Subject: Rock breaker boom for crusher hoppers

We are a small firm that equips quarry crushing plants, and we build each machine to order for one customer. Oversize rock bridges on the bars over the hopper, and today someone stops the crusher to clear it. We need a stationary hydraulic rock breaker boom on a pedestal, complete with its breaker hammer. We expect to sell 40 a year.

The bars lie 1 m below the machine's footing. The tool tip must reach rock on them out to 5 m from the swing axis, and work with the hammer upright out to 3.5 m. It must also reach 3 m below the footing, into the crusher's mouth, and swing through at least 150 degrees. It has to press on the rock with 20 kN, strike at least 1.2 kJ 300 times a minute, and rake rock on the bars with 750 kg counted at the tip.

It stands on a concrete plinth 1.2 m by 0.9 m, with ten M24 anchors in two rows 670 mm apart, at 220 mm pitch. The site crane lifts 4 t. The power pack gives 200 bar and 100 L/min through G3/4 hoses, and there is 24 V DC. Electrics must be IP65.

The machine works two shifts outdoors, in stone dust and rain, with constant shock. The operator stands at a distance with a radio remote. The arm must not fall if a hose bursts, and the hammer must come off without draining the oil.

We have a general fabrication and machine shop with a paint bay. Foundries, forges, heat treaters, platers, rubber and plastics moulders and hydraulics dealers are all within a day's drive.

**Design reasoning**

**What the hopper asks of the arm**

1. **Load cases.** The rock weighs 750 × 9.81 = 7.4 kN at the tip. I estimate the hammer with its bracket at 920 kg, or 9.0 kN. The worst case for the lift is the arm stretched out level. The second case is 20 kN pushing up on an upright tool. Burst hoses and relief pressure, 250 bar, set the pins.

2. **Three links in one plane, on a swinging post.** A boom with the hammer fixed to it could hold the tool upright at only one radius. A boom of 2,000 mm, a dipper of 1,644 mm between pins and a separate tilt keep it upright from 2.4 to 4.0 m at the level of the bars. With the hammer stretched out, the tip reaches 5.9 m there.

**Swinging without a gear**

3. **Kingpins instead of a slewing ring.** A ring turns full circle, but only 150° is asked. Its teeth would also take every sideways knock: 48 kN m at a pitch radius of 0.4 m is 120 kN on the mesh. Two 90 mm kingpins, 425 mm apart, carry the post. With about 111 kN m of overturning, each sees 111/0.425 = 261 kN, which is 29 MPa on a bush 99.5 mm long.

4. **Two cross-connected swing cylinders, 100/50 mm.** One pushes while the other pulls. In the middle they give (157 + 118) kN × 0.174 m = 48 kN m. The ears lead the kingpin, so the two are never at dead centre together. Near the ends a rod crosses the swing axis, so the pivot is two stub pins with a gap between. Stops act at ±85°, and cushion spears slow the last 11°.

5. **A 50 mm front plate on the base.** The cylinders need a window of 470 × 200 mm just under the upper kingpin, whose pull crosses it when the arm is swung aside. The window tapers to round ends of 65 mm radius, and the side seams are bevelled on both faces. I estimate 190 MPa beside it, to be confirmed with strain gauges. Plate this thick yields at 335 MPa, but its fatigue life is not shown: it is to be worked out for the window's edge and the seams before release, and the plate thickened if it falls short.

**Lifting, reaching and tilting**

6. **130/80 mm cylinders on all three arm joints.** One size shares its eyes, glands, pistons and seals.
 - Lift: stretched out level, the load is about 103 kN m. The cylinder gives 265 kN × 0.537 m = 142 kN m. A 100 mm bore would give 84.
 - Dipper: it raises its load by pulling, with 165 kN. Fully stretched the lever is 0.449 m, so it has 74 kN m against about 56.
 - Tilt: the rock asks 7.4 × 2.32 = 17 kN m and the hammer about 8. At either end of its stroke the lever is at least 0.195 m, which gives 32 kN m.

7. **Tilt cylinder straight on the hammer bracket.** An excavator's linkage gives more angle but adds pivots in the dustiest place. Horns 376 mm long give 117° without one.

8. **Hollow sections for the links.** The boom is 250 × 250 × 12 mm and the dipper 250 × 200 × 12 mm, in S355. Beyond the lift eye the boom's moment is about 64 kN m. If the tube took it alone, that is 64 × 10⁶ / 830,000 = 77 MPa. A 200 × 200 × 10 section would see about 140, too much for welded steel under endless blows.

9. **Pivots.** Link pins are 80 mm, of induction-hardened 42CrMo4, in case-hardened 16MnCr5 bushes with dust seals. The arm's cylinder pins are 75 mm and solid, as they bend most at the middle; grease comes through the eyes. Flags and keeper bars stop the arm's pins from turning, all on one side of the arm.

**A hammer that survives its own blows**

10. **Gas-assisted piston.** Lands of 110 mm lie between ends of 100 and 95 mm. At 120 bar of oil and 15 bar of nitrogen, over 85 mm, the blow is (766 mm² × 12 MPa + 7,088 mm² × 1.5 MPa) × 0.085 m = 1.7 kJ before losses. I count on 1.5 kJ at 370 blows a minute.

11. **Five stacked blocks.** Each is 295 mm long or less, so its bores and seal grooves can be reached. Spigots centre the three upper joints, the upper tool bush centres the lowest, and four M30 tie bolts clamp the stack.

12. **A boxed housing with a floating cell.** Rubber, 60 mm thick at each end, takes the recoil. Nylon pads guide the cell with 1 mm of play a side. The housing is 10 mm plate, with a 15 mm band at the foot, where rock rubs.

**Oil, hoses and a burst line**

13. **Holding valves on the barrels.** Steel pipe joins them to the ports, so a burst hose cannot drop the arm. The lift cylinder has one for each side; the rod-side valve keeps the tool pressed down.

14. **Pipes on the boom, hoses at the joints.** The hammer's 25 × 3 mm pipes carry 100 L/min at 5.9 m/s. Two shut-off valves on the dipper isolate the hammer. Its hoses hang in slack loops, long enough for the tilt's closed end.

15. **Bought parts.** The main ones are the valve bank, holding valves, radio receiver, accumulator, seals, fittings, tool and fasteners. A piston maker grinds the hammer piston to our drawing.

**Making forty a year**

- Structure: plate is cut, welded and painted. Castings would need patterns for every bracket, for only 40 machines a year.
- Bosses and rings: turned, welded in, then bored in line, since welding pulls the seats out of true.
- Housing walls: bent in halves, with one seam down the front.
- Barrels: honed tube. Rods: ground and hard-chromed bar.
- Guide block, hammer cylinder and seal retainer: bored, case-hardened and ground.

**Order of assembly**

1. Bolt the base to the pedestal.
2. Pass the swing cylinders through the front window and pin them to the base.
3. Fit the post with its thrust washers and kingpins, then pin the swing rods.
4. Pin the boom, then the lift cylinder, the dipper and its cylinder.
5. Stack the power cell on the bench, lower it on its buffer, add the top buffer and bolt on the bracket.
6. Fit the tool, pin the hammer, then the tilt cylinder.
7. Fit the valve bank, receiver and hoses. Flush, charge and test.

In service, the tool's retainers are driven out through holes in the housing, and the swing cylinders' anchor pins are reached through a hatch.

**Check against the brief**

The model that follows still has the short stop tube in the tilt cylinder. Nothing is released for building until that is changed and the buyer has answered the question on sweeping, both under the trade-offs. The fatigue sum in point 5 and the other open points come first too.

| Target | Verdict |
|---|---|
| 5 m on the bars | Met, 5.9 m |
| Upright to 3.5 m | Met, 4.0 m with the short stop tube; at 3.5 m the tilt cylinder has about 200 mm of stroke to spare for a longer one |
| 3 m below footing | Met, 3.55 m |
| 150° swing | Met, 170° |
| 20 kN press | Met: 20 × 3.74 = 75 kN m at 4.0 m; the lift cylinder pulls 88 |
| 1.2 kJ, 300 a minute | To be tested; 1.5 kJ and 370 expected |
| Rake 750 kg | Lifted or drawn in: met on the bars. Swept sideways at 5 m with a friction of 0.6, it asks 0.6 × 7.4 × 5 = 22 kN m and the kingpins' friction: met up to about 50° each side, where the swing gives 31 kN m, missed beyond |
| Plinth and anchors | Sizes met: 1,040 × 740 mm, ten 26 mm holes at the given pitch. With the arm aside, about 111/(5 × 0.705) = 31 kN pulls on each anchor of a row; the buyer is to say if anchors and concrete take it |
| 4 t | Met by estimate, 3.1 t, or up to 3.3 t with the hammer at 920 kg; to be weighed |
| 200 bar, 100 L/min, G3/4, 24 V | Met: G3/4 ports, 24 V socket, cylinders reckoned at 200 bar; the hammer takes 100 L/min, the arm's movements 94 together |
| Radio remote | Receiver fitted; the operator's transmitter is not in the model yet and must be added |
| IP65 | Receiver, socket and gland meet it; the valve bank's plugs are to be tested |
| Arm holds after a burst | Valves fitted; to be tested. Missed if the tool pierces the lift cylinder's barrel, as the trade-offs say |
| Hammer off without draining | Met, by the shut-off valves |
| Dust and two shifts | Seals and grease provided; life to be tested |

**Trade-offs and open points**

- Outward swing torque falls to 14 kN m at 75° and about 10 at 80°. The arm reaches its stops, but beyond about 50° it does not sweep the heaviest rock outward, and in the last 10° it rakes only light rock outward. Question to the buyer: is it enough if the heaviest rock beyond 50° is drawn in with the dipper? If not, the swing needs larger cylinders, and the base, post and arm must be worked out anew for them.
- With the boom near upright the lift gives only 57 kN m, so rock is not to be lifted high with the hammer held level.
- The strokes let the tool reach the lift cylinder, and no interlock prevents it. The operator must watch. That is not enough, as a pierced barrel lets the arm fall in spite of its holding valves: the need for an arm that stays up is missed here. A longer stop tube in the tilt cylinder must end its stroke before the tool gets there; its length, and what takes the hammer's push at that end, are to be worked out for all positions of boom and dipper, and may cost upright reach beyond 3.5 m.
- The tool can also reach the pedestal and the plinth, and no interlock prevents that either. The operator must watch. This stays open too: the longer stop tube must keep the tool off them as well, or sensors must stop the arm.
- The rods are chromed S355 without a hardened layer, so a falling stone can dent them. Guards, or bar with a hardened layer, must be settled on before release.

design.py (build123d, millimetres) builds the pieces and their assembly, and ends with product, the parts list, where each made piece names the folder of its shop programs. Its other words: bodies: what moves as one, the first standing still; joins: how the copies of a body hold; joints: a tree, each at 0 in the pose drawn; stops: copies that meet at the end of a range; loops: pins that close a linkage; cables: drawn only; order: each copy with the way it comes from, and how far; show: about six seconds of the product at work; stands: false if it is held, hung or bolted down; mounted: what a wall, door or bench holds; digs: goes into the ground; yearly: how many are made in a year; spec: the ratings, loads, sizes and flows of such a product; drives: what moves each axis; tools: tool points with their payload. Part 1 of 5:

FILE: design.py
"""Pedestal rock breaker boom: four hydraulic axes and a boxed breaker hammer."""

import math
from types import SimpleNamespace as Sizes

from build123d import *


# ---------------------------------------------------------------- axes
# Each link has its own frame: x along the link, y toward its back, z across the arm, away from the keepers.
SWING_ANGLE, BOOM_ANGLE, DIPPER_ANGLE, TILT_ANGLE = 37, 72.5, -103.5, 25
FOOT, LIFT_BASE = (300, 1000), (470, 490)  # on the post: out from the kingpin, up from the floor
ELBOW, LIFT_EYE, DIPPER_BASE = (2000, 0), (1590, -260), (250, 215)  # on the boom
WRIST, DIPPER_EYE, TILT_BASE = (1615, 305), (-540, 190), (-45, 510)  # on the dipper
TILT_EYE = (315, 205)  # on the hammer bracket
SWING_ANCHOR, SWING_EAR, SWING_Z = (980, 165), (110, 175), 740  # the ears lead the kingpin, so that the two cylinders are never at dead centre together
SWING_REACH = 85  # to each side; the other axes' ranges follow from the cylinders' strokes
WORKING_BAR, RELIEF_BAR, HAMMER_BAR = 200, 250, 200  # the last is the relief of the hammer's section

# ---------------------------------------------------------------- pivots
LINK_PIN, EYE_PIN, SWING_PIN, KING_PIN = 80, 75, 50, 90
BUSH_SEAT = {LINK_PIN: 95, EYE_PIN: 90, SWING_PIN: 60, KING_PIN: 100}  # H7
PIN_PLAY, BUSH_PRESS, WELD_GAP = 0.2, 0.09, 0.2  # pressing a bush in takes up a third of the play
# Weld metal is not drawn: each bevel of a welded joint is filled, and dressed flush where a flag, shim or washer lies on it
WELD_BEVEL, ROOT_FACE = 8, 1
PLASMA_GAP = 1.5  # a side, where a notch stays as the plasma cuts it
CHEEK_T, FORK_INNER = 25, 125
FORK_OUTER = FORK_INNER + CHEEK_T
HUB_D, HUB_L, HUB_SEAT_L = 140, 246, 78
HUB_BUSH_L, DUST_SEAL_L, SHIM_T = 70, 7, 1.5
RING_D, BOSS_D, EYE_GAP = 130, 110, 42
RING_COLLAR_D, RING_COLLAR_T = 180, 20
RING_OUTER = FORK_OUTER + RING_COLLAR_T
PIN_RECESS, FLAG_T = 3, 20
FLAG = {"Large flag": (130, 55), "Small flag": (100, 42)}  # diameter, and the flat that the keeper pad holds
KEEPER_L, KEEPER_W, KEEPER_T, KEEPER_LAP, KEEPER_BOLTS = 120, 45, 10, 10, 76
SWING_FLAG, PIN_LOCK = (68, 27), (16, 40, 10)  # a swing pin's head and its flat, and the bar that holds the flat
EYE_NIPPLE = 135  # degrees from an eye's neck, where its ring bends least
GREASE_WAY, GREASE_REACH = 6, 145  # a pin's cross hole, and the farthest that it lies from the nipple
VENT_D = 12  # a vent lets the air out of a closed box while it is welded

# ---------------------------------------------------------------- pedestal and base
PEDESTAL_H, RUNNER_LEG, RUNNER_T = 250, 90, 15
RUNNER_RIB_X = 42  # beside each bolt, clear of its socket
SOLE_X, SOLE_W, SOLE_T = (160, 1200), 740, 40
ANCHOR_X, ANCHOR_Y, BOLT_HOLE = [240 + 220 * k for k in range(5)], 335, 26
BASE_X, BASE_W, BASE_TOP, WALL_T, FRONT_T = (200, 1080), 580, 1040, 20, 50
FRONT_BEVEL = 15  # on both faces, for the seams to the side walls; the inner one lies under a 12 mm fillet
BASE_FLOOR, BASE_INNER = PEDESTAL_H + SOLE_T, BASE_W / 2 - WALL_T
DRAIN_X, DRAIN_W, DRAIN_H = (315, 955), 140, 95
WINDOW_W, WINDOW_H, WINDOW_END_R = 470, 200, 65  # a swing cylinder goes in through its middle; its ends clear the swing ears and the rods
HAND_SLOT_AT, HAND_SLOT_SIZE = (675, 940), (200, 55)
SHELF_T, SHELF_R, SHELF_Z, KING_RING_D = 40, 115, (425, 575, 850, 1000), 150
KNUCKLE_T, KNUCKLE_R, THRUST_T, THRUST_PLAY = 80, 110, 5, 0.5  # the lower knuckle runs between two thrust washers
KNUCKLE_L = SHELF_Z[1] - SHELF_Z[0] - SHELF_T - 2 * THRUST_T - THRUST_PLAY
KNUCKLE_Z = [z + SHELF_T + THRUST_T for z in SHELF_Z[::2]]
HATCH_X, HATCH_SIZE, COVER_SIZE, COVER_T = 965, (130, 470), (210, 530), 12
COVER_BOLTS = [(x, y) for x in (-80, 80) for y in (-170, 170)]
COLLAR_AT, COLLAR_SIZE, COLLAR_H, COLLAR_T = (745, -185), (200, 160), 50, 8
BANK_AT, BANK_PITCH, BANK_SECTIONS, BANK_TOP, BANK_PORT_Y = (575, 40), 50, 7, 125, 35
BANK_BOLTS = [(x, y) for x in (-195, 195) for y in (-45, 45)]
RECEIVER_AT, RECEIVER_SIZE = (450, 830), (190, 160, 80)
RECEIVER_SCREWS = [(x, y) for x in (-105, 105) for y in (-55, 55)]
GREASE_AT, GREASE_BLOCK, GREASE_PITCH = (945, 500), (140, 25, 30), 34
SUPPLY_Y, SUPPLY_Z, GLAND_AT = (-130, 130), 900, (825, 125)
HOSE_SLOT_AT, HOSE_SLOT_SIZE, HOSE_SLOT_R = (675, 213), (330, 84), 20
LUG_T, LUG_R, SWING_GAP, SWING_STOP_Y, EAR_REACH = 25, 50, 32, 215, 260
LUG_WAIST, LUG_SNIPE = 15, 15  # how far a lug's middle stands ahead of the pins, and its clipped corners

# ---------------------------------------------------------------- post, boom, dipper
POST_INNER, POST_T, POST_BACK, POST_FRONT, POST_Z = 80, 30, 150, 360, (400, 600, 900, 1000)
TUBE_H, TUBE_T, TUBE_R = 250, 12, 24
BOOM_X = (190, 1780)
DIPPER_X, DIPPER_W, DIPPER_Y, DIPPER_CHEEK_T, NOSE_R = (-350, 1290), 200, 250, 20, 85
DIPPER_OUTER = DIPPER_W / 2 + DIPPER_CHEEK_T
NOSE_T, NOSE_TAIL, NOSE_LAND = 15, (1060, 40), 10  # the middle and radius of a nose side's tail, and how far it stands over the tube
END_PLATE_PLAY, END_PLATE_PROUD = 1, 3  # a side
SLING_HOLE_AT, SLING_HOLE_D = (1720, -200), 25
# The boom's pipes, in DIN 3015-1 clamps (length, height, screw centres). Their ends are staggered, so that a spanner gets at each nut.
HAMMER_LINE = Sizes(d=25, wall=3, x=(570, 1900), y=159, clamp=(50, 36, 33), nut=46)
TILT_LINE = Sizes(d=16, wall=2, x=(510, 1960), y=211, clamp=(42, 33, 26), nut=30)
CLAMP_X, CLAMP_W, CLAMP_GAP, CLAMP_GRIP, CLAMP_SINK = (615, 1830), 30, 1, 0.06, 6
TAB_Y, TAB_SIZE, TAB_T = 147, (40, 184), 15
STOP_VALVE_X, STOP_PAD_T = 725, 15
HOSE_GUIDE_AT, HOSE_GUIDE_H, HOSE_GUIDE_R = (720, -60), 34, 20

# ---------------------------------------------------------------- cylinders
# z runs along a cylinder from its base pin. face: from that pin to the gland's outer face.
BIG = Sizes(bore=130, tube=150, rod=80, pin=EYE_PIN, eye_r=65, eye_w=80, eye_l=80, eye_neck=30, cap_l=50,
            head=190, head_l=70, socket=70, head_weld=8, gland_t=30, screw=16, screws=8, circle=160, piston_l=80, bolt=30, seal=(95, 11))
SMALL = Sizes(bore=100, tube=120, rod=50, pin=SWING_PIN, eye_r=50, eye_w=60, eye_l=60, eye_neck=60, cap_l=50,
              head=140, head_l=70, socket=30, head_weld=6, gland_t=30, screw=8, screws=12, circle=120, piston_l=80, bolt=24, seal=(60, 8))
LIFT = Sizes(size=BIG, face=1120, closed=1290, stroke=800)
CROWD = Sizes(size=BIG, face=1195, closed=1350, stroke=875)
TILT = Sizes(size=BIG, face=1150, closed=1340, stroke=640)
SWING = Sizes(size=SMALL, face=700, closed=808, stroke=400)
SPEAR = Sizes(d=50, length=35, gap=0.08, pocket=44)  # a swing piston's cushion: it slows the last 11 degrees before each stop
CAP_SPIGOT, PISTON_SOCKET, NECK_D, NECK_L, NECK_SOCKET, CAP_PORT, HEAD_PORT = 10, 18, 104, 60, 25, 22, 57
CAP_WELD = (3, 3)  # the root opening of the seam between cap and barrel, and the bevel on the cap's side
NECK_WELD, ROD_CONE = 10, 15  # the depths of the grooves that hold a rod: in its neck, under a 10 mm fillet, and on a swing rod's end
STOP_TUBE_D, STOP_TUBE_WALL, STOP_TUBE_L = 100, 8, 190
ROD_UNDER, BORE_OVER = 0.06, 0.06  # rods are ground to f7, barrels honed to H9
LEAD_IN = (1.5, 2.6)  # radial and axial: the 30 degree cone that a seal is pushed over
G_QUARTER, G_HALF, G_THREE_QUARTER = (13.2, 1.337, 11.8), (21, 1.814, 19), (26.4, 1.814, 24.5)  # ISO 228 ports: major diameter, pitch, tap drill
STUD_L, PORT_SPARE = {G_QUARTER: 12, G_HALF: 14, G_THREE_QUARTER: 16}, 3  # ISO 1179 studs; a port is tapped so much deeper
DRAIN_THREAD, PLUG_THREAD, GALLERY_THREAD, BULKHEAD_THREAD = (10, 1, 9), (20, 1.5, 18.5), (24, 1.5, 22.5), (36, 2, 34)
PLUG_SEAT_D, PLUG_SEAT_DEPTH = {DRAIN_THREAD: 18, PLUG_THREAD: 28, GALLERY_THREAD: 32, G_HALF: 34}, 1  # spot faces to DIN 3852
SPOT_D, SPOT_DEPTH, FEED_PIPE_D, FEED_PIPE_WALL, FEED_PIPE_L = 34, 3, 16, 2, 560
ELBOW_H, BANJO_H, BANJO_L, PIPE_GRIP, PIPE_STUB = 30, 46, 40, 15, 10
# The holding valves are screwed to saddles on the barrels. The lift cylinder has a single one for each side of its piston.
HOLD_L, HOLD_W, HOLD_H, HOLD_SINK = Sizes(double=150, single=120, rod_side=100), 70, 52, 9
HOLD_SCREW_Y, HOLD_INSET, SADDLE_TOP, SADDLE_T = 26, 23, 86, 20

# ---------------------------------------------------------------- hammer
# The housing's frame: z up the tool's axis from the joint of the two flanges, x toward the base.
TOOL_AXIS = (135, -180)  # in the bracket's frame
FLANGE_X, FLANGE_W, FLANGE_T = (-262, 312), 450, 30
FLANGE_BOLTS = [(-228 + 166 * k, y) for k in range(4) for y in (-190, 190)] + [(-228, y) for y in (-32, 32)]
HORN_INNER, HORN_T, HORN_FOOT = 55, 30, (-40, 340)
HORN_TIE_X, HORN_TIE_H, HORN_WEB_H = 310, 90, 170  # a wall from ear to ear takes the load off the horns' toes
SHELL_T, SHELL_R, SHELL_HALF, SHELL_FRONT, SHELL_BACK, HOOD_BACK = 10, 32, 123, -185, 185, 300
SHELL_INNER = SHELL_HALF - SHELL_T
HOUSING_FLOOR, BAND_H, BAND_T, FOOT_T, HOOD_Z = -1480, 135, 15, 30, (-960, -850)
SHELL_Z = (HOUSING_FLOOR + BAND_H, -685)  # as much as 40 tonnes bend; the hoods are butt-welded on and the seam is ground flush
GUSSET_T, GUSSET_H, GUSSET_REACH, GUSSET_X = 15, 220, 90, (30, 215)
FRONT_GUSSET_Y, FRONT_GUSSET_REACH = 108, 80  # these two stand on the hoods' round corners
FRONT_GUSSET_X = SHELL_FRONT + SHELL_T + SHELL_R - math.sqrt((SHELL_T + SHELL_R) ** 2 - (FRONT_GUSSET_Y - GUSSET_T / 2 - SHELL_INNER + SHELL_R) ** 2)
SIGHT_SLOT, GAS_PORT, ACCESS_D = (200, -530), (185, -275), 42
CELL_W, CELL_R, TIE_AT, TIE_D = 200, 20, 72, 30
BUFFER_W, BUFFER_T, BUFFER_LAYERS = 210, 20, 3
BUFFER_SAG = 4.5  # the lower buffer's share of the preload, and what the cell's weight adds
PAD_T, PAD_SIZE, PAD_SCREW, PAD_LEAD_IN = 12, (160, 110), 30, 6
GUIDE_PLATE_T, GUIDE_PLATE_H, TONGUE_T = 30, 170, 40
FRONT_L, GUIDE_L, CYLINDER_L, RETAINER_L, BACK_L = 295, 280, 295, 206, 292  # with the buffers 8 longer than their room, which is the preload
FRONT_Z = HOUSING_FLOOR + BUFFER_LAYERS * BUFFER_T - BUFFER_SAG
GUIDE_Z = FRONT_Z + FRONT_L
CYLINDER_Z = GUIDE_Z + GUIDE_L
RETAINER_Z = CYLINDER_Z + CYLINDER_L
BACK_Z = RETAINER_Z + RETAINER_L
CELL_TOP = BACK_Z + BACK_L
PAD_Z = (60, BACK_L - 75)  # on the front head, where the thicker band is, and on the back head
SPIGOT_D, SPIGOT_L, SOCKET_DEPTH = 150, 12, 12.5
KNOCK_PIN_AT, KNOCK_PIN, LEAK_WAY_AT, LEAK_WAY_D = (-38, -82), (12, 30), (38, 82), 12
TOOL_D, TOOL_L, TOOL_STEM, TOOL_TRAVEL, TOOL_BUSH_D = 100, 1020, 80, 35, 125
LOWER_BUSH_L, UPPER_BUSH_L, BUSH_SEAT_L, BUSH_REGISTER = 175, 125, 115, 10
KEY_D, KEY_L, KEY_Y, KEY_Z, STOP_PIN_D, STOP_PIN_X = 32, 139.4, 50, -1280, 20, 80
NUT_Z, NOTCH_W, NOTCH_FLOOR, BUSH_PIN_AT, TOOL_GREASE_Z = 215, 45, 78, (-67, 60), 168  # in the front head
RAM_D, RAM_L, RAM_STEM = (100, 110, 95), 700, 250  # striking end, lands, gas end
RAM_NECK, RAM_LANDS_L = (83, 133), 155  # from the lower shoulder
CUSHION_L, CUSHION_GAP = 30, 0.15  # the pocket in the guide block that stops a blank blow
RAM_Z = CYLINDER_Z + SPIGOT_L - CUSHION_L  # the lower shoulder, at rest
RAM_TRAVEL = CYLINDER_L - 2 * SPIGOT_L + CUSHION_L - RAM_LANDS_L
TOOL_TIP = RAM_Z - RAM_STEM - TOOL_L
PORT_Z = Sizes(lift=32, pilot=107, drain=131, drive=260)  # from the hammer cylinder's foot
VALVE_SIZE, SPOOL_X, SPOOL_D, SPOOL_TRAVEL, GALLERY_Y, PILOT_X = (90, 160, 360), 45, (28, 36), 28, 56, 73
VALVE_SCREWS = [(y, z) for y in (-28, 28) for z in (60, PORT_Z.drive)]
VALVE_CAP_SCREWS = [(x, y) for x in (15, 75) for y in (-52, 52)]
INLET_Z, VALVE_CAP_T, VALVE_RELIEF = 315, 20, (2, CYLINDER_L - 5)  # the block stands so far clear of the seal retainer, from this height
ACCUMULATOR_Z, ACCUMULATOR_PORT, ACCUMULATOR_FLANGE = 150, (-48, 16), (144, 16)  # the port's place and bore, the flange's width and thickness
ACCUMULATOR_SCREWS = [(y, z) for y in (-58, 58) for z in (-58, 58)]

ON = (Align.CENTER, Align.CENTER, Align.MIN)
UNDER = (Align.CENTER, Align.CENTER, Align.MAX)


# ---------------------------------------------------------------- sketches and holes that many pieces use
def contour(*spots):
    """A plate's outline, anticlockwise: a corner (x, y), or an arc (x, y, r) about that centre, hollow if r is negative."""
    circles = [(Vector(s[0], s[1]), s[2] if len(s) > 2 else 0) for s in spots]
    runs = []
    for (a, ra), (b, rb) in zip(circles, circles[1:] + circles[:1]):
        way = math.atan2((b - a).Y, (b - a).X) - math.asin((rb - ra) / (b - a).length)
        right = Vector(math.sin(way), -math.cos(way))
        runs.append((a + right * ra, b + right * rb))
    with BuildSketch() as sketch:
        with BuildLine():
            for (start, end), (after, _) in zip(runs, runs[1:] + runs[:1]):
                Line(start, end)
                if (after - end).length > 1e-6:
                    TangentArc(end, after, tangent=end - start)
        make_face()
    return sketch.sketch


def chamfered(profile):
    """The points of a turned profile; a corner (r, z, c) is broken by c."""
    points = []
    for before, here, after in zip(profile[-1:] + profile[:-1], profile, profile[1:] + profile[:1]):
        for other in (before, after) if len(here) > 2 else (None,):
            share = here[2] / math.dist(here[:2], other[:2]) if other else 0
            points.append(tuple(h + (o - h) * share for h, o in zip(here[:2], other or here)))
    return points


def half_section(profile):
    with BuildSketch(Plane.XZ) as sketch:
        Polygon(*chamfered(profile), align=None)
    return sketch.sketch


def groove(r, root, start, end):
    return [(r, start), (root, start), (root, end), (r, end)]


def ring_profile(bore, outside, length, bevels=(1, 1)):
    return [(bore / 2, 0, 1), (outside / 2, 0, bevels[0]), (outside / 2, length, bevels[1]), (bore / 2, length, 1)]


M12_CLEAR = 13.5
METRIC_PITCH = {6: 1, 8: 1.25, 10: 1.5, 12: 1.75, 16: 2, 20: 2.5, 24: 3, 30: 3.5}
TAP_DRILL = {6: 5, 8: 6.8, 10: 8.5, 12: 10.2, 16: 14, 20: 17.5}


def drill(at, along, d, depth, flat=False):
    """A drilled hole; depth counts to the end of its full diameter."""
    return dict(at=tuple(at), along=tuple(along), d=d, depth=depth, flat=flat)


def tap(at, along, size, length, depth=None):
    """A tapped hole; size is a coarse metric one, or (major diameter, pitch, tap drill)."""
    major, pitch, core = size if isinstance(size, tuple) else (size, METRIC_PITCH[size], TAP_DRILL[size])
    return dict(drill(at, along, core, depth or length + 3 * pitch), tap=major, pitch=pitch, length=length)


def plugged(at, along, size, length, depth):
    """A tapped hole under the spot face that its plug seals on; depth counts from the raw face."""
    seat = Vector(at) + Vector(along) * PLUG_SEAT_DEPTH
    return [drill(at, along, PLUG_SEAT_D[size], PLUG_SEAT_DEPTH, flat=True), tap(seat, along, size, length, depth - PLUG_SEAT_DEPTH)]


def tap_through(spots, size, thickness):
    return [tap((x, y, thickness), (0, 0, -1), size, thickness + 2 * METRIC_PITCH[size]) for x, y in spots]


def drilled(holes):
    """What the drills and taps take away."""
    solids = []
    for h in holes:
        r, depth = h["d"] / 2, h["depth"]
        mouth = [(h["tap"] / 2, -1), (h["tap"] / 2, h["length"]), (r, h["length"])] if "tap" in h else [(r, -1)]
        section = half_section([(0, -1), *mouth, (r, depth), (0, depth + (0 if h["flat"] else 0.6 * r))])
        solids.append(Plane(h["at"], z_dir=h["along"]).location * Solid.revolve(section.face(), 360, Axis.Z))
    return solids


def polar(r, degrees):
    return r * math.cos(math.radians(degrees)), r * math.sin(math.radians(degrees))


def flat_plate(width, height, thickness):
    with BuildPart() as plate:
        Box(width, height, thickness, align=ON)
    return plate.part


def turned(profile):
    with BuildPart() as piece:
        revolve(half_section(profile), axis=Axis.Z)
    return piece.part


def round_tube(outside, bore, length):
    with BuildPart() as tube:
        Cylinder(outside / 2, length, align=ON)
        Hole(bore / 2)
    return tube.part


def box_tube(width, height, wall, corner, length):
    with BuildPart() as tube:
        with BuildSketch():
            RectangleRounded(width, height, corner)
            RectangleRounded(width - 2 * wall, height - 2 * wall, corner - wall, mode=Mode.SUBTRACT)
        extrude(amount=length)
    return tube.part


def seat_r(d):
    """The radius of the hole that a boss of this diameter is welded into; in plate too thick for the laser it is cut small and milled."""
    return d / 2 + WELD_GAP


# ---------------------------------------------------------------- pedestal and base
RUNNER_HOLES = [drill((side * (PEDESTAL_H / 2), ANCHOR_Y - (SOLE_W / 2 - RUNNER_LEG), x - SOLE_X[0]), (-side, 0, 0), BOLT_HOLE, RUNNER_T + 3)
                for x in ANCHOR_X for side in (-1, 1)]


def make_pedestal_runner():
    with BuildPart() as runner:
        with BuildSketch():
            Rectangle(PEDESTAL_H, RUNNER_LEG, align=(Align.CENTER, Align.MIN))
            with Locations((0, RUNNER_T)):
                Rectangle(PEDESTAL_H - 2 * RUNNER_T, RUNNER_LEG, align=(Align.CENTER, Align.MIN), mode=Mode.SUBTRACT)
        extrude(amount=SOLE_X[1] - SOLE_X[0])
        add(drilled(RUNNER_HOLES), mode=Mode.SUBTRACT)
    return runner.part


def make_pedestal_end():
    return flat_plate(SOLE_W - 2 * RUNNER_LEG, PEDESTAL_H, RUNNER_T)


def make_runner_rib():  # carries a bolt's pull from flange to flange
    half, leg = PEDESTAL_H / 2 - RUNNER_T - WELD_GAP, RUNNER_LEG - RUNNER_T
    with BuildPart() as rib:
        extrude(contour((0, 10 - half), (10, -half), (leg, -half), (leg, half), (10, half), (0, half - 10)), amount=RUNNER_T)
    return rib.part


SOLE_HOLES = [drill((x, y, SOLE_T), (0, 0, -1), BOLT_HOLE, SOLE_T + 2) for x in ANCHOR_X for y in (-ANCHOR_Y, ANCHOR_Y)]


def make_sole_plate():
    with BuildPart() as sole:
        with BuildSketch():
            with Locations((sum(SOLE_X) / 2, 0)):
                RectangleRounded(SOLE_X[1] - SOLE_X[0], SOLE_W, 15)
            with Locations((sum(BASE_X) / 2, 0)):
                RectangleRounded(700, 440, 60, mode=Mode.SUBTRACT)  # lets the welder in and spilt oil out
        extrude(amount=SOLE_T)
        add(drilled(SOLE_HOLES), mode=Mode.SUBTRACT)
    return sole.part


RECEIVER_HOLES = tap_through([(RECEIVER_AT[0] + x, RECEIVER_AT[1] + y) for x, y in RECEIVER_SCREWS], 8, WALL_T)


def base_side(holes=(), slots=()):
    with BuildPart() as wall:
        with BuildSketch():
            with Locations((BASE_X[0], BASE_FLOOR)):
                Rectangle(BASE_X[1] - BASE_X[0], BASE_TOP - BASE_FLOOR, align=Align.MIN)
            with Locations([(x, BASE_FLOOR) for x in DRAIN_X]):
                RectangleRounded(DRAIN_W, 2 * DRAIN_H, 25, mode=Mode.SUBTRACT)
            for at in slots:
                with Locations(at):
                    SlotOverall(*HAND_SLOT_SIZE, mode=Mode.SUBTRACT)
        extrude(amount=WALL_T)
        if holes:
            add(drilled(holes), mode=Mode.SUBTRACT)
    return wall.part


def make_base_near_side():
    return base_side(RECEIVER_HOLES, [HAND_SLOT_AT])


def make_base_far_side():
    return base_side()


def make_base_front():
    """With the arm swung aside, the upper kingpin's pull crosses the window; its low, round ends keep the metal beside it from bending."""
    end, middle = WINDOW_W / 2 - WINDOW_END_R, (0, SWING_Z, WINDOW_H / 2)
    with BuildPart() as wall:
        with BuildSketch():
            with Locations((0, BASE_FLOOR)):
                Rectangle(2 * BASE_INNER, BASE_TOP - BASE_FLOOR, align=(Align.CENTER, Align.MIN))
            add(contour((-end, SWING_Z, WINDOW_END_R), middle, (end, SWING_Z, WINDOW_END_R), middle), mode=Mode.SUBTRACT)
        extrude(amount=FRONT_T)
        upright = wall.edges().filter_by(Axis.Y).group_by(Axis.X)
        chamfer(upright[0] + upright[-1], FRONT_BEVEL)
    return wall.part


SUPPLY_HOLES = [tap((y, SUPPLY_Z, WALL_T), (0, 0, -1), size, WALL_T + 4) for y, size in ((SUPPLY_Y[0], BULKHEAD_THREAD), (SUPPLY_Y[1], BULKHEAD_THREAD), (0, PLUG_THREAD))]


def make_base_rear():
    with BuildPart() as wall:
        with BuildSketch():
            with Locations((0, BASE_FLOOR)):
                Rectangle(2 * BASE_INNER, BASE_TOP - BASE_FLOOR, align=(Align.CENTER, Align.MIN))
            with Locations((0, 500)):
                RectangleRounded(380, 220, 50, mode=Mode.SUBTRACT)  # for the hands, and to draw a swing cylinder out
        extrude(amount=WALL_T)
        add(drilled(SUPPLY_HOLES), mode=Mode.SUBTRACT)
    return wall.part


TOP_HOLES = tap_through([(HATCH_X + x, y) for x, y in COVER_BOLTS] + [(BANK_AT[0] + x, BANK_AT[1] + y) for x, y in BANK_BOLTS], 12, WALL_T)
TOP_HOLES += [tap((*GLAND_AT, WALL_T), (0, 0, -1), PLUG_THREAD, WALL_T + 4)]


def make_base_top():
    with BuildPart() as top:
        with BuildSketch():
            with Locations((BASE_X[0] + FRONT_T, 0)):
                Rectangle(BASE_X[1] - BASE_X[0] - FRONT_T - WALL_T, 2 * BASE_INNER, align=(Align.MIN, Align.CENTER))
            with Locations((HATCH_X, 0)):
                RectangleRounded(*HATCH_SIZE, 20, mode=Mode.SUBTRACT)  # over the swing cylinders' pins
            with Locations(COLLAR_AT):
                RectangleRounded(COLLAR_SIZE[0] - 30, COLLAR_SIZE[1] - 30, 20, mode=Mode.SUBTRACT)
            with Locations(HOSE_SLOT_AT):
                RectangleRounded(*HOSE_SLOT_SIZE, HOSE_SLOT_R, mode=Mode.SUBTRACT)
        extrude(amount=WALL_T)
        add(drilled(TOP_HOLES), mode=Mode.SUBTRACT)
    return top.part


def make_hatch_cover():
    with BuildPart() as cover:
        with BuildSketch():
            RectangleRounded(*COVER_SIZE, 10)
        extrude(amount=COVER_T)
        with Locations(COVER_BOLTS):
            Hole(7)
    return cover.part


def make_hose_collar():
    return box_tube(*COLLAR_SIZE, COLLAR_T, 2 * COLLAR_T, COLLAR_H)


GREASE_SPOTS = [((k - 1.5) * GREASE_PITCH, 0) for k in range(4)]
GREASE_BLOCK_HOLES = [tap((x, y, GREASE_BLOCK[2]), (0, 0, -1), G_QUARTER, GREASE_BLOCK[2] + 3) for x, y in GREASE_SPOTS]


def make_grease_block():
    """The kingpins and the swing cylinders' base pins are greased from here."""
    with BuildPart() as block:
        Box(*GREASE_BLOCK, align=ON)
        add(drilled(GREASE_BLOCK_HOLES), mode=Mode.SUBTRACT)
    return block.part


def make_kingpin_shelf():
    root, half = BASE_X[0], BASE_INNER
    with BuildPart() as shelf:
        extrude(contour((0, 0, SHELF_R), (110, -SHELF_R - 50, -50), (root - 20, -half), (root, -half),
                        (root, half), (root - 20, half), (110, SHELF_R + 50, -50)), amount=SHELF_T)
        Hole(seat_r(KING_RING_D))
    return shelf.part


KING_RING = ring_profile(KING_PIN, KING_RING_D, SHELF_T, (WELD_BEVEL, WELD_BEVEL))


def make_kingpin_ring():
    return turned(KING_RING)


def make_base_rib():  # carries the shelves' pull into the side walls
    with BuildPart() as rib:
        extrude(contour((0, -BASE_INNER), (240, -BASE_INNER), (240, 30 - BASE_INNER), (200, -100, -80),
                        (200, 100, -80), (240, BASE_INNER - 30), (240, BASE_INNER), (0, BASE_INNER)), amount=WALL_T)
    return rib.part


def make_shelf_gusset():
    drop = SHELF_Z[0] - BASE_FLOOR
    with BuildPart() as gusset:
        extrude(contour((0, 0), (0, drop), (-120, drop), (-120, drop - 20), (-35, 0)), amount=WALL_T)
    return gusset.part


def make_swing_stop():  # meets the post's side at the end of the swing
    height, (cos, sin) = SHELF_Z[1] - SHELF_Z[0] - SHELF_T, polar(1, SWING_REACH)
    tip = round((POST_INNER + POST_T - (SWING_STOP_Y - SHELF_T / 2) * cos) / sin - BASE_X[0], 1)
    with BuildPart() as stop:
        extrude(contour((0, 0), (0, height), (-60, height), (tip, height - 25), (tip, 25), (-60, 0)), amount=SHELF_T)
    return stop.part


LUG_SPOTS = [(0, side * SWING_ANCHOR[1]) for side in (-1, 1)]


def make_swing_lug():  # spans the base from wall to wall, and carries both cylinders' thrust into the side walls
    rear, (near, far) = BASE_X[1] - WALL_T - SWING_ANCHOR[0], LUG_SPOTS
    with BuildPart() as lug:
        with BuildSketch() as outline:
            add(contour((-LUG_R, -BASE_INNER), (rear, -BASE_INNER), (rear, BASE_INNER), (-LUG_R, BASE_INNER),
                        (*far, LUG_R), (-LUG_R - LUG_WAIST, 0, -LUG_R), (*near, LUG_R)))
            chamfer(outline.vertices().group_by(Axis.X)[-1], LUG_SNIPE)  # clear of the walls' corner seams
        extrude(amount=LUG_T)
        with Locations(LUG_SPOTS):
            Hole(SWING_PIN / 2)
    return lug.part


# ---------------------------------------------------------------- swing post
def make_post_side():
    with BuildPart() as side:
        extrude(contour((POST_BACK, POST_Z[0]), (*LIFT_BASE, 100), (POST_FRONT + 125, 700, -100), (*FOOT, 100), (POST_BACK, POST_Z[3])), amount=POST_T)
        with Locations(FOOT):
            Hole(seat_r(HUB_D))
        with Locations(LIFT_BASE):
            Hole(seat_r(BOSS_D))
    return side.part


def make_post_spine():
    return flat_plate(2 * POST_INNER, POST_Z[3] - POST_Z[0], POST_T)


def make_post_front():
    return flat_plate(2 * POST_INNER, POST_Z[2] - POST_Z[1], WALL_T)


def make_post_web():
    return flat_plate(2 * POST_INNER, POST_FRONT - WALL_T - POST_BACK - POST_T, WALL_T)


def make_post_knuckle():
    with BuildPart() as knuckle:
        extrude(contour((0, 0, KNUCKLE_R - 5), (POST_BACK, -KNUCKLE_R), (POST_BACK, KNUCKLE_R)), amount=KNUCKLE_T)
        Hole(seat_r(KING_RING_D))
    return knuckle.part


KNUCKLE_BOSS = ring_profile(BUSH_SEAT[KING_PIN], KING_RING_D, KNUCKLE_L)


def make_knuckle_boss():
    return turned(KNUCKLE_BOSS)


def make_swing_ear():  # reaches round both sides of the post
    (x, y), half = SWING_EAR, POST_INNER + POST_T + PLASMA_GAP
    with BuildPart() as ear:
        with BuildSketch():
            add(contour((x, -y, LUG_R), (EAR_REACH, -half - 10), (EAR_REACH, -half), (POST_BACK, -half),
                        (POST_BACK, half), (EAR_REACH, half), (EAR_REACH, half + 10), (x, y, LUG_R)))
            with Locations((POST_BACK, -half), (POST_BACK, half)):
                Circle(6, mode=Mode.SUBTRACT)  # clear of the post's corners
        extrude(amount=LUG_T)
        with Locations((x, -y), (x, y)):
            Hole(SWING_PIN / 2)
    return ear.part


def make_pin_lock():
    return flat_plate(*PIN_LOCK)


# ---------------------------------------------------------------- boom
def make_boom_tube():
    return box_tube(2 * FORK_INNER, TUBE_H, TUBE_T, TUBE_R, BOOM_X[1] - BOOM_X[0])


def make_boom_foot_plate():
    with BuildPart() as plate:
        Box(2 * FORK_INNER, TUBE_H, TUBE_T, align=ON)
        Hole(VENT_D / 2)
    return plate.part


def make_boom_head_plate():
    return flat_plate(2 * FORK_INNER, TUBE_H + 50, TUBE_T)


def make_foot_cheek():
    with BuildPart() as cheek:
        extrude(contour((0, 0, 115), (590, -75, 25), (705, -10, 30), (620, 90, 25), (*DIPPER_BASE, 100)), amount=CHEEK_T)
        with BuildSketch():
            with Locations((360, 10)):
                SlotOverall(360, 90)
        extrude(amount=CHEEK_T, mode=Mode.SUBTRACT)
        Hole(seat_r(RING_D))
        with Locations(DIPPER_BASE):
            Hole(seat_r(BOSS_D))
    return cheek.part


SLING_HOLES = [drill((*SLING_HOLE_AT, CHEEK_T), (0, 0, -1), SLING_HOLE_D, CHEEK_T + 2)]


def make_head_cheek():
    with BuildPart() as cheek:
        extrude(contour((*ELBOW, 110), (1275, 80, 30), (1120, 0, 25), (1275, -80, 30), (1410, -190, -80), (*LIFT_EYE, 100)), amount=CHEEK_T)
        with BuildSketch():
            with Locations((1450, 0)):
                SlotOverall(440, 90)
        extrude(amount=CHEEK_T, mode=Mode.SUBTRACT)
        with Locations(ELBOW):
            Hole(seat_r(RING_D))
        with Locations(LIFT_EYE):
            Hole(seat_r(BOSS_D))
        add(drilled(SLING_HOLES), mode=Mode.SUBTRACT)
    return cheek.part


BOOM_LINES = (HAMMER_LINE, TILT_LINE)


def clamp_screws(pipe):
    return [(0, side * pipe.clamp[2] / 2) for side in (-1, 1)]


TAB_HOLES = tap_through([(x, pipe.y - TAB_Y + y) for pipe in BOOM_LINES for x, y in clamp_screws(pipe)], 6, TAB_T)


def make_clamp_tab():
    with BuildPart() as tab:
        with BuildSketch():
            RectangleRounded(*TAB_SIZE, 5)
        extrude(amount=TAB_T)
        add(drilled(TAB_HOLES), mode=Mode.SUBTRACT)
    return tab.part


def straight_pipe(pipe):
    return round_tube(pipe.d, pipe.d - 2 * pipe.wall, pipe.x[1] - pipe.x[0])


def make_boom_pipe():
    return straight_pipe(HAMMER_LINE)


def make_tilt_pipe():
    return straight_pipe(TILT_LINE)


# ---------------------------------------------------------------- dipper
NOSE_X = DIPPER_X[1]
DIPPER_TOP, DIPPER_BOTTOM = DIPPER_Y + TUBE_H / 2, DIPPER_Y - TUBE_H / 2
END_PLATE_X = (DIPPER_X[0] + TUBE_T, DIPPER_X[1] + END_PLATE_PROUD - TUBE_T)


def toward_hub(start, hub, side):
    """Length and angle of a web that runs from start to a hub and meets it beside its middle."""
    dx, dy = hub[0] - start[0], hub[1] - start[1]
    reach, offset = math.hypot(dx, dy), HUB_D / 2 - TUBE_T
    return round(math.sqrt(reach ** 2 - offset ** 2) - math.sqrt((HUB_D / 2) ** 2 - offset ** 2) - WELD_GAP, 1), math.degrees(math.atan2(dy, dx) + side * math.asin(offset / reach))


NOSE_TOP_START, NOSE_BOTTOM_START, ELBOW_WEB_START = (NOSE_X, DIPPER_TOP - TUBE_T), (NOSE_X, DIPPER_BOTTOM + TUBE_T), (250, DIPPER_BOTTOM)
NOSE_TOP = toward_hub(NOSE_TOP_START, WRIST, 1)
NOSE_BOTTOM = toward_hub(NOSE_BOTTOM_START, WRIST, -1)
ELBOW_WEB = toward_hub(ELBOW_WEB_START, (0, 0), 1)


def make_dipper_tube():
    return box_tube(DIPPER_W, TUBE_H, TUBE_T, TUBE_R, DIPPER_X[1] - DIPPER_X[0])


def make_dipper_end_plate():
    """Let into the tube, against its upper wall; at the nose it stands out and backs the butt welds."""
    inset = TUBE_T + END_PLATE_PLAY
    with BuildPart() as plate:
        with BuildSketch():
            RectangleRounded(DIPPER_W - 2 * inset, TUBE_H - 2 * inset, TUBE_R - inset)
        extrude(amount=TUBE_T)
        with Locations((0, inset + TUBE_R - TUBE_H / 2)):
            Hole(VENT_D / 2)
    return plate.part


def make_dipper_cheek():
    with BuildPart() as cheek:
        extrude(contour((0, 0, 95), (255, 150, 30), (365, 265, 25), (215, 480, -110), (-30, 605, 25), (-320, 510, -110),
                        (-490, 375, 30), (-600, 170, 85), (-230, -30, -130)), amount=DIPPER_CHEEK_T)
        with BuildSketch():
            with Locations((-90, DIPPER_Y + 10)):
                SlotOverall(400, 90)
        extrude(amount=DIPPER_CHEEK_T, mode=Mode.SUBTRACT)
        Hole(seat_r(HUB_D))
        with Locations(DIPPER_EYE, TILT_BASE):
            Hole(seat_r(BOSS_D))
    return cheek.part


def make_nose_side():
    """Lapped on the tube's side and fillet-welded round its tail."""
    shoulder = DIPPER_X[1] - 2 * NOSE_LAND
    with BuildPart() as side:
        extrude(contour((shoulder, DIPPER_TOP + NOSE_LAND), (NOSE_TAIL[0], DIPPER_Y, NOSE_TAIL[1]), (shoulder, DIPPER_BOTTOM - NOSE_LAND), (*WRIST, NOSE_R)), amount=NOSE_T)
        with Locations(WRIST):
            Hole(seat_r(HUB_D))
    return side.part


def nose_web(length):
    """Carries the tube's wall on to the hub; its end is bevelled for a full-depth butt weld."""
    with BuildPart() as web:
        Box(DIPPER_W, length, TUBE_T, align=ON)
        chamfer(web.edges().group_by(Axis.Z)[-1].sort_by(Axis.Y)[0], TUBE_T - ROOT_FACE)
    return web.part


def make_nose_top():
    return nose_web(NOSE_TOP[0])


def make_nose_bottom():
    return nose_web(NOSE_BOTTOM[0])


def make_elbow_web():
    return flat_plate(DIPPER_W, ELBOW_WEB[0], TUBE_T)


STOP_VALVE_SCREWS = [(0, -22), (0, 22)]
STOP_PAD_HOLES = tap_through(STOP_VALVE_SCREWS, 8, STOP_PAD_T)


def make_valve_pad():
    with BuildPart() as pad:
        Box(60, 70, STOP_PAD_T, align=ON)
        add(drilled(STOP_PAD_HOLES), mode=Mode.SUBTRACT)
    return pad.part


def make_hose_guide():
    with BuildPart() as guide:
        extrude(contour((-16, 0), (16, 0), (0, HOSE_GUIDE_H, 31)), amount=TUBE_T)
        with Locations((0, HOSE_GUIDE_H)):
            Hole(HOSE_GUIDE_R)  # a hose's swivel nut passes
    return guide.part


# ---------------------------------------------------------------- hubs, bosses, pins and bushes
HUB = ring_profile(BUSH_SEAT[LINK_PIN], HUB_D, HUB_L)  # bored straight through; the room between its bushes holds grease
# A fork ring goes in from outside. Its collar is fillet-welded to the cheek, and its inner end is welded in the bevel.
FORK_RING = [(LINK_PIN / 2, 0, 1), (RING_D / 2, 0, WELD_BEVEL), (RING_D / 2, CHEEK_T), (RING_COLLAR_D / 2, CHEEK_T),
             (RING_COLLAR_D / 2, CHEEK_T + RING_COLLAR_T, 1), (LINK_PIN / 2, CHEEK_T + RING_COLLAR_T, 1)]
FORK_HALF = Sizes(post=POST_INNER + POST_T, boom=FORK_OUTER, dipper=DIPPER_OUTER, horn=HORN_INNER + HORN_T)


def boss_profile(half):
    """It stands proud for a fillet inside the fork, and is bevelled where it ends flush outside."""
    return ring_profile(EYE_PIN, BOSS_D, half - EYE_GAP, (1, WELD_BEVEL))


def pin_profile(d, length):
    """One chamfer takes the flag's weld, the other leads in."""
    r = (d - PIN_PLAY) / 2
    return [(0, 0), (r, 0, 5), (r, length, 3), (0, length)]


def grease_holes(d, length, at):
    """The cross hole lies along y, away from where the pin is bent most."""
    return [tap((0, 0, length), (0, 0, -1), G_QUARTER, STUD_L[G_QUARTER] + PORT_SPARE, length - at + 5), drill((0, d / 2, at), (0, -1, 0), GREASE_WAY, d / 2)]


def pin_sizes(d, half, recess=PIN_RECESS):
    """A cylinder's pin is bent most at its middle, and is left solid; its grease comes through the eye."""
    length = 2 * half - recess
    return Sizes(d=d, length=length, profile=pin_profile(d, length), holes=[] if d == EYE_PIN else grease_holes(d, length, max(half, length - GREASE_REACH)))


PINS = Sizes(link=pin_sizes(LINK_PIN, RING_OUTER, recess=-PIN_RECESS), king=pin_sizes(KING_PIN, (SHELF_Z[1] + SHELF_T - SHELF_Z[0]) / 2),
             **{name: pin_sizes(EYE_PIN, half) for name, half in vars(FORK_HALF).items()})
SWING_PIN_GRIP = 2 * (SWING_GAP + LUG_T) + 0.5
SWING_PIN_PROFILE = [(0, -SWING_PIN_GRIP - 10), ((SWING_PIN - PIN_PLAY) / 2, -SWING_PIN_GRIP - 10, 2),
                     *groove((SWING_PIN - PIN_PLAY) / 2, 23.5, -SWING_PIN_GRIP - 2.15, -SWING_PIN_GRIP),  # for DIN 471 50 x 2
                     ((SWING_PIN - PIN_PLAY) / 2, 0), (SWING_FLAG[0] / 2, 0), (SWING_FLAG[0] / 2, PIN_LOCK[2], 1), (0, PIN_LOCK[2])]
SWING_PIN_HOLES = grease_holes(SWING_PIN, PIN_LOCK[2], -SWING_GAP - LUG_T)


def turned_and_drilled(profile, holes):
    with BuildPart() as piece:
        revolve(half_section(profile), axis=Axis.Z)
        add(drilled(holes), mode=Mode.SUBTRACT)
    return piece.part


def bush_profile(d, length):
    """Pressed into its seat, with a grease groove round the middle of its bore; a cylinder's bush is fed by another round its outside."""
    r, outside, band = d / 2, (BUSH_SEAT[d] + min(BUSH_PRESS, BUSH_SEAT[d] / 1000)) / 2, (length / 2 - 4, length / 2 + 4)
    return [(r, 0, 1), (outside, 0, 1), *groove(outside, outside - 1.5, *band) * (d == EYE_PIN), (outside, length, 1), (r, length, 1), *groove(r, r + 1.5, *band[::-1])]


BUSHES = Sizes(link=bush_profile(LINK_PIN, HUB_BUSH_L), king=bush_profile(KING_PIN, KNUCKLE_L),
               eye=bush_profile(EYE_PIN, BIG.eye_w), swing=bush_profile(SWING_PIN, SMALL.eye_w))
EYE_BUSH_HOLES = [drill((BUSH_SEAT[EYE_PIN] / 2, 0, BIG.eye_w / 2), (-1, 0, 0), GREASE_WAY, 10)]
THRUST_WASHER = ring_profile(KING_PIN + 1, KING_RING_D - 4, THRUST_T)


def make_hub():
    return turned(HUB)


def make_fork_ring():
    return turned(FORK_RING)


def make_post_boss():
    return turned(boss_profile(FORK_HALF.post))


def make_boom_boss():
    return turned(boss_profile(FORK_HALF.boom))


def make_dipper_boss():
    return turned(boss_profile(FORK_HALF.dipper))


def make_horn_boss():
    return turned(boss_profile(FORK_HALF.horn))


def make_link_pin():
    return turned_and_drilled(PINS.link.profile, PINS.link.holes)


def make_kingpin():
    return turned_and_drilled(PINS.king.profile, PINS.king.holes)


def make_post_pin():
    return turned(PINS.post.profile)


def make_boom_pin():
    return turned(PINS.boom.profile)


def make_dipper_pin():
    return turned(PINS.dipper.profile)


def make_horn_pin():
    return turned(PINS.horn.profile)


def make_swing_pin():
    d, flat = SWING_FLAG
    with BuildPart() as pin:
        add(turned_and_drilled(SWING_PIN_PROFILE, SWING_PIN_HOLES))
        with Locations((flat, 0, 0)):
            Box(d, d, PIN_LOCK[2], align=(Align.MIN, Align.CENTER, Align.MIN), mode=Mode.SUBTRACT)
    return pin.part


def make_link_bush():
    return turned(BUSHES.link)


def make_kingpin_bush():
    return turned(BUSHES.king)


def make_cylinder_bush():
    return turned_and_drilled(BUSHES.eye, EYE_BUSH_HOLES)


def make_swing_bush():
    return turned(BUSHES.swing)


def make_thrust_washer():
    return turned(THRUST_WASHER)


def make_shim():
    return round_tube(RING_D, LINK_PIN + 1, SHIM_T)


def flag(d, flat):
    """Welded on a pin's end; its flat keeps the pin from turning."""
    with BuildPart() as disc:
        with BuildSketch():
            Circle(d / 2)
            with Locations((flat, 0)):
                Rectangle(d, d, align=(Align.MIN, Align.CENTER), mode=Mode.SUBTRACT)
        extrude(amount=FLAG_T)
    return disc.part


def make_large_flag():
    return flag(*FLAG["Large flag"])


def make_small_flag():
    return flag(*FLAG["Small flag"])


KEEPER_HOLES = [((KEEPER_W - KEEPER_LAP) / 2, y) for y in (-KEEPER_BOLTS / 2, KEEPER_BOLTS / 2)]
KEEPER_PAD_HOLES = tap_through(KEEPER_HOLES, 12, FLAG_T)


def make_keeper_pad():
    with BuildPart() as pad:
        Box(KEEPER_W - KEEPER_LAP, KEEPER_L - 2 * KEEPER_LAP, FLAG_T, align=(Align.MIN, Align.CENTER, Align.MIN))
        chamfer(pad.edges().filter_by(Axis.Z).group_by(Axis.X)[-1], KEEPER_LAP)  # to stay on a fork ring's collar
        add(drilled(KEEPER_PAD_HOLES), mode=Mode.SUBTRACT)
    return pad.part


def make_keeper():
    with BuildPart() as keeper:
        with BuildSketch():
            with Locations((KEEPER_W / 2 - KEEPER_LAP, 0)):
                RectangleRounded(KEEPER_W, KEEPER_L, 4)
        extrude(amount=KEEPER_T)
        with Locations(KEEPER_HOLES):
            Hole(M12_CLEAR / 2)
    return keeper.part


# ---------------------------------------------------------------- cylinders
def port(r, z, length=STUD_L[G_HALF] + PORT_SPARE):
    """A G1/2 port on a spot face, drilled toward the axis."""
    return [drill((r, 0, z), (-1, 0, 0), SPOT_D, SPOT_DEPTH, flat=True), tap((r - SPOT_DEPTH, 0, z), (-1, 0, 0), G_HALF, length)]


def gland_screws(s):
    return [polar(s.circle / 2, (k + 0.5) * 360 / s.screws) for k in range(s.screws)]


def cap_profile(s):
    """With the barrel's bevel it makes a V through the whole wall, backed by the spigot. A swing cap has the pocket that the spear runs into."""
    spigot, top, root, (opening, bevel) = s.bore / 2 - 0.02, s.cap_l + CAP_SPIGOT, s.bore / 2 + ROOT_FACE, CAP_WELD
    middle = [(SPEAR.d / 2, top, 1.5), (SPEAR.d / 2, top - SPEAR.pocket), (0, top - SPEAR.pocket)] if s is SMALL else [(0, top)]
    return [(0, 0), (s.tube / 2, 0, 4), (s.tube / 2, s.cap_l - opening - bevel), (root, s.cap_l - opening), (root, s.cap_l), (spigot, s.cap_l), (spigot, top, 1), *middle]


def cap_holes(s):
    mouth, at = port(s.tube / 2, CAP_PORT), (s.tube / 2 - SPOT_DEPTH, 0, CAP_PORT)
    if s is SMALL:
        return [*mouth, drill(at, (-1, 0, 0), 14, at[0] - SPEAR.d / 4)]
    return [*mouth, drill(at, (-1, 0, 0), 14, s.tube / 2 + 4), drill((0, 0, s.cap_l + CAP_SPIGOT), (0, 0, -1), 16, s.cap_l - CAP_PORT + CAP_SPIGOT + 4)]


GLAND_FIT_L = 42


def head_profile(s):
    """A socket over the barrel's end; z = 0 is the face that the gland is bolted to. The bore is eased at the port, so that its edge misses the piston's seal."""
    far, r, eased, cone = -s.head_l - s.socket, s.bore / 2, s.bore / 2 + LEAD_IN[0], LEAD_IN[1]
    return [(s.tube / 2 + 0.2, far, s.head_weld), (s.head / 2, far, (s.head - s.tube) / 8), (s.head / 2, 0, 2), (eased, 0), (r, -cone),
            (r, -GLAND_FIT_L), (eased, -GLAND_FIT_L - cone), (eased, -s.head_l), (s.tube / 2 + 0.2, -s.head_l)]


def head_holes(s):
    return [*port(s.head / 2, -HEAD_PORT, (s.head - s.bore) / 2 + 2), *(tap((x, y, 0), (0, 0, -1), s.screw, 2 * s.screw + 2) for x, y in gland_screws(s))]


GLAND_SEATS = Sizes(wiper=22, seal=0, guide=-45, ring=-15)  # where each begins, or for the O-ring the middle of its room, from the flange's underside
GLAND_RING = Sizes(cord=5, depth=4, width=6.6, back_up=1.7)  # the O-ring round the spigot, its room, and the thickness of the back-up ring on its dry side
BACK_UP_Z = GLAND_SEATS.ring + GLAND_RING.width / 2
GUIDE_RING_W, GUIDE_RING_T = 25, 1.5
WIPER = Sizes(depth=4, width=6, mouth=2, lip=2, height=9)  # its groove; the retaining lip's gap to the rod, and thickness; its own height


def wiper_seat(r, rod_d, z, way):
    """From the bore r outward, through the groove that begins at z, to the face; the wiper's edge stands out through the mouth."""
    root, mouth, end = rod_d / 2 + WIPER.depth, rod_d / 2 + WIPER.mouth, z + way * WIPER.width
    return [(r, z), (root, z), (root, end), (mouth, end), (mouth, end + way * WIPER.lip)]


def gland_profile(s):
    r, spigot, at = s.rod / 2 + 0.4, s.bore / 2 - 0.04, GLAND_SEATS
    return [(r, -s.head_l, 1), (spigot - 7, -s.head_l, 1), (spigot - 7, -GLAND_FIT_L), (spigot, -GLAND_FIT_L, 2),
            *groove(spigot, s.bore / 2 - GLAND_RING.depth, at.ring - GLAND_RING.width / 2, BACK_UP_Z + GLAND_RING.back_up),
            (spigot, 0), (s.head / 2, 0, 1), (s.head / 2, s.gland_t, 3),
            *wiper_seat(r, s.rod, at.wiper, 1)[::-1], *groove(r, s.seal[0] / 2, at.seal + s.seal[1], at.seal),
            *groove(r, s.rod / 2 + GUIDE_RING_T, at.guide + GUIDE_RING_W + 0.2, at.guide)]

def gland_holes(s):
    return [drill((x, y, s.gland_t), (0, 0, -1), s.screw + 1.5, s.gland_t + 1) for x, y in gland_screws(s)]


WEAR_RING_Z, WEAR_RING_W, PISTON_SEAL_Z, PISTON_SEAL_W, PISTON_SEAL_T = (8, 57), 15, 32, 16, 8
ROD_RING = Sizes(cord=3, depth=2.4, width=4, z=9)  # the O-ring round the rod's end, and its closed groove, so far over the socket's floor


def piston_profile(s):
    """Bolted on the rod's ground end, which an O-ring seals in the socket. The rod is too long to be turned for a nut"""
    r, bore, top = s.bore / 2 - 0.5, s.bore / 2, s.piston_l
    grooves = [(bore - GUIDE_RING_T, WEAR_RING_Z[0], WEAR_RING_W), (bore - PISTON_SEAL_T, PISTON_SEAL_Z, PISTON_SEAL_W), (bore - GUIDE_RING_T, WEAR_RING_Z[1], WEAR_RING_W)]
    spear, floor = SPEAR.d / 2 - SPEAR.gap, top - PISTON_SOCKET
    ring_seat = groove(s.rod / 2, s.rod / 2 + ROD_RING.depth, floor + ROD_RING.z + ROD_RING.width / 2, floor + ROD_RING.z - ROD_RING.width / 2)
    back = [(s.bolt * 0.8, -SPEAR.length, 1), (spear, -SPEAR.length, 2), (spear, 0)] if s is SMALL else [(s.bolt * 0.8, 0, 1)]
    return [*back, (r, 0, 1.5), *(p for root, z, w in grooves for p in groove(r, root, z, z + w + 0.2)), (r, top, 1.5),
            (s.rod / 2, top, 1), *ring_seat, (s.rod / 2, floor), (s.bolt / 2 + 0.5, floor), (s.bolt / 2 + 0.5, s.bolt + 2), (s.bolt * 0.8, s.bolt + 2)]


def barrel_start(s):
    return s.eye_l + s.cap_l


def head_at(c):
    return c.face - c.size.gland_t


def barrel_length(c):
    return head_at(c) - c.size.head_l - barrel_start(c.size)


def piston_at(c):
    """The piston's back, measured from the rod's pin."""
    return barrel_start(c.size) + CAP_SPIGOT - c.closed


def rod_start(c):
    return piston_at(c) + c.size.piston_l - PISTON_SOCKET


def rod_length(c):
    return -rod_start(c) - c.size.eye_l - (NECK_L - NECK_SOCKET if c.size is BIG else 0)


ROD_THREAD = {30: (30, 2, 28), 24: (24, 3, 21)}
NECK = [(0, 0), (NECK_D / 2, 0, 1), (NECK_D / 2, NECK_L, 1), (BIG.rod / 2 + 0.1, NECK_L, NECK_WELD), (BIG.rod / 2 + 0.1, NECK_L - NECK_SOCKET), (0, NECK_L - NECK_SOCKET)]


def rod_holes(s):
    return [tap((0, 0, 0), (0, 0, 1), ROD_THREAD[s.bolt], 2 * s.bolt)]


NIPPLE_WAY = polar(1, EYE_NIPPLE)
NIPPLE_SEAT = (*polar(BIG.eye_r, EYE_NIPPLE), BIG.eye_w / 2)
EYE_HOLES = [tap(NIPPLE_SEAT, (-NIPPLE_WAY[0], -NIPPLE_WAY[1], 0), G_QUARTER, 10, BIG.eye_r - BUSH_SEAT[EYE_PIN] / 2 + 3)]


def cylinder_eye(s, holes=()):
    """Its flanks are the grooves of its weld, and a fillet runs all round its foot."""
    with BuildPart() as eye:
        extrude(contour((0, 0, s.eye_r), (s.eye_l, -s.eye_neck / 2), (s.eye_l, s.eye_neck / 2)), amount=s.eye_w)
        Hole(BUSH_SEAT[s.pin] / 2)
        chamfer(eye.edges().filter_by(GeomType.CIRCLE).filter_by(lambda e: e.is_closed), 1)
        if holes:
            add(drilled(holes), mode=Mode.SUBTRACT)
    return eye.part


def rod_lead_in(s):
    r = (s.rod - ROD_UNDER) / 2
    return [(r - LEAD_IN[0], 0), (r, LEAD_IN[1])]


def barrel_lead_in(c):
    r, length = (c.size.bore + BORE_OVER) / 2, barrel_length(c)
    return [(r, length - LEAD_IN[1]), (r + LEAD_IN[0], length)]


def barrel_bevel(s):
    root = s.bore / 2 + ROOT_FACE
    return [(root, 0), (s.tube / 2, s.tube / 2 - root)]


def rod_cone(c):
    """A swing rod has no neck: it is coned, and welded to its eye through nearly all its section."""
    r, length = (c.size.rod - ROD_UNDER) / 2, rod_length(c)
    return [(r - ROD_CONE, length), (r, length - ROD_CONE)]


def barrel(c):
    outside, (bore, mouth) = c.size.tube / 2, barrel_lead_in(c)
    return turned([(bore[0], 0), bore, mouth, (outside, barrel_length(c)), *barrel_bevel(c.size)[::-1]])


def rod(c):
    tip, full = rod_lead_in(c.size)
    end = rod_cone(c)[::-1] if c is SWING else [(full[0], rod_length(c))]
    return turned_and_drilled([(0, 0), tip, full, *end, (0, rod_length(c))], rod_holes(c.size))


def make_cylinder_eye():
    return cylinder_eye(BIG, EYE_HOLES)


def make_swing_eye():
    return cylinder_eye(SMALL)


def make_cylinder_cap():
    return turned_and_drilled(cap_profile(BIG), cap_holes(BIG))


def make_swing_cap():
    return turned_and_drilled(cap_profile(SMALL), cap_holes(SMALL))


def make_cylinder_head():
    return turned_and_drilled(head_profile(BIG), head_holes(BIG))


def make_swing_head():
    return turned_and_drilled(head_profile(SMALL), head_holes(SMALL))


def make_cylinder_gland():
    return turned_and_drilled(gland_profile(BIG), gland_holes(BIG))


def make_swing_gland():
    return turned_and_drilled(gland_profile(SMALL), gland_holes(SMALL))


def make_cylinder_piston():
    return turned(piston_profile(BIG))


def make_swing_piston():
    return turned(piston_profile(SMALL))


def make_rod_neck():
    return turned(NECK)


def make_stop_tube():
    return round_tube(STOP_TUBE_D, STOP_TUBE_D - 2 * STOP_TUBE_WALL, STOP_TUBE_L)


def make_lift_barrel():
    return barrel(LIFT)


def make_dipper_barrel():
    return barrel(CROWD)


def make_tilt_barrel():
    return barrel(TILT)


def make_swing_barrel():
    return barrel(SWING)


def make_lift_rod():
    return rod(LIFT)


def make_dipper_rod():
    return rod(CROWD)


def make_tilt_rod():
    return rod(TILT)


def make_swing_rod():
    return rod(SWING)


PORT_R = Sizes(cap=BIG.tube / 2 - SPOT_DEPTH, head=BIG.head / 2 - SPOT_DEPTH)
PIPE_ENDS_L = BANJO_L - PIPE_GRIP + PIPE_STUB  # from a port to the block that it is piped to, less the pipe


def second_pipe(c):
    """What a feed pipe and a double valve leave of the way from port to port."""
    return head_at(c) - HEAD_PORT - BIG.eye_l - CAP_PORT - FEED_PIPE_L - HOLD_L.double - 2 * PIPE_ENDS_L


CAP_PIPE_L, SHORT_PIPE_L = second_pipe(CROWD), second_pipe(TILT)


def cylinder_pipe(length):
    return round_tube(FEED_PIPE_D, FEED_PIPE_D - 2 * FEED_PIPE_WALL, length)


def make_feed_pipe():
    return cylinder_pipe(FEED_PIPE_L)


def make_cap_pipe():
    return cylinder_pipe(CAP_PIPE_L)


def make_short_pipe():
    return cylinder_pipe(SHORT_PIPE_L)


SADDLE_HOLES = [tap((SADDLE_TOP, y, SADDLE_T / 2), (-1, 0, 0), 8, 21) for y in (-HOLD_SCREW_Y, HOLD_SCREW_Y)]
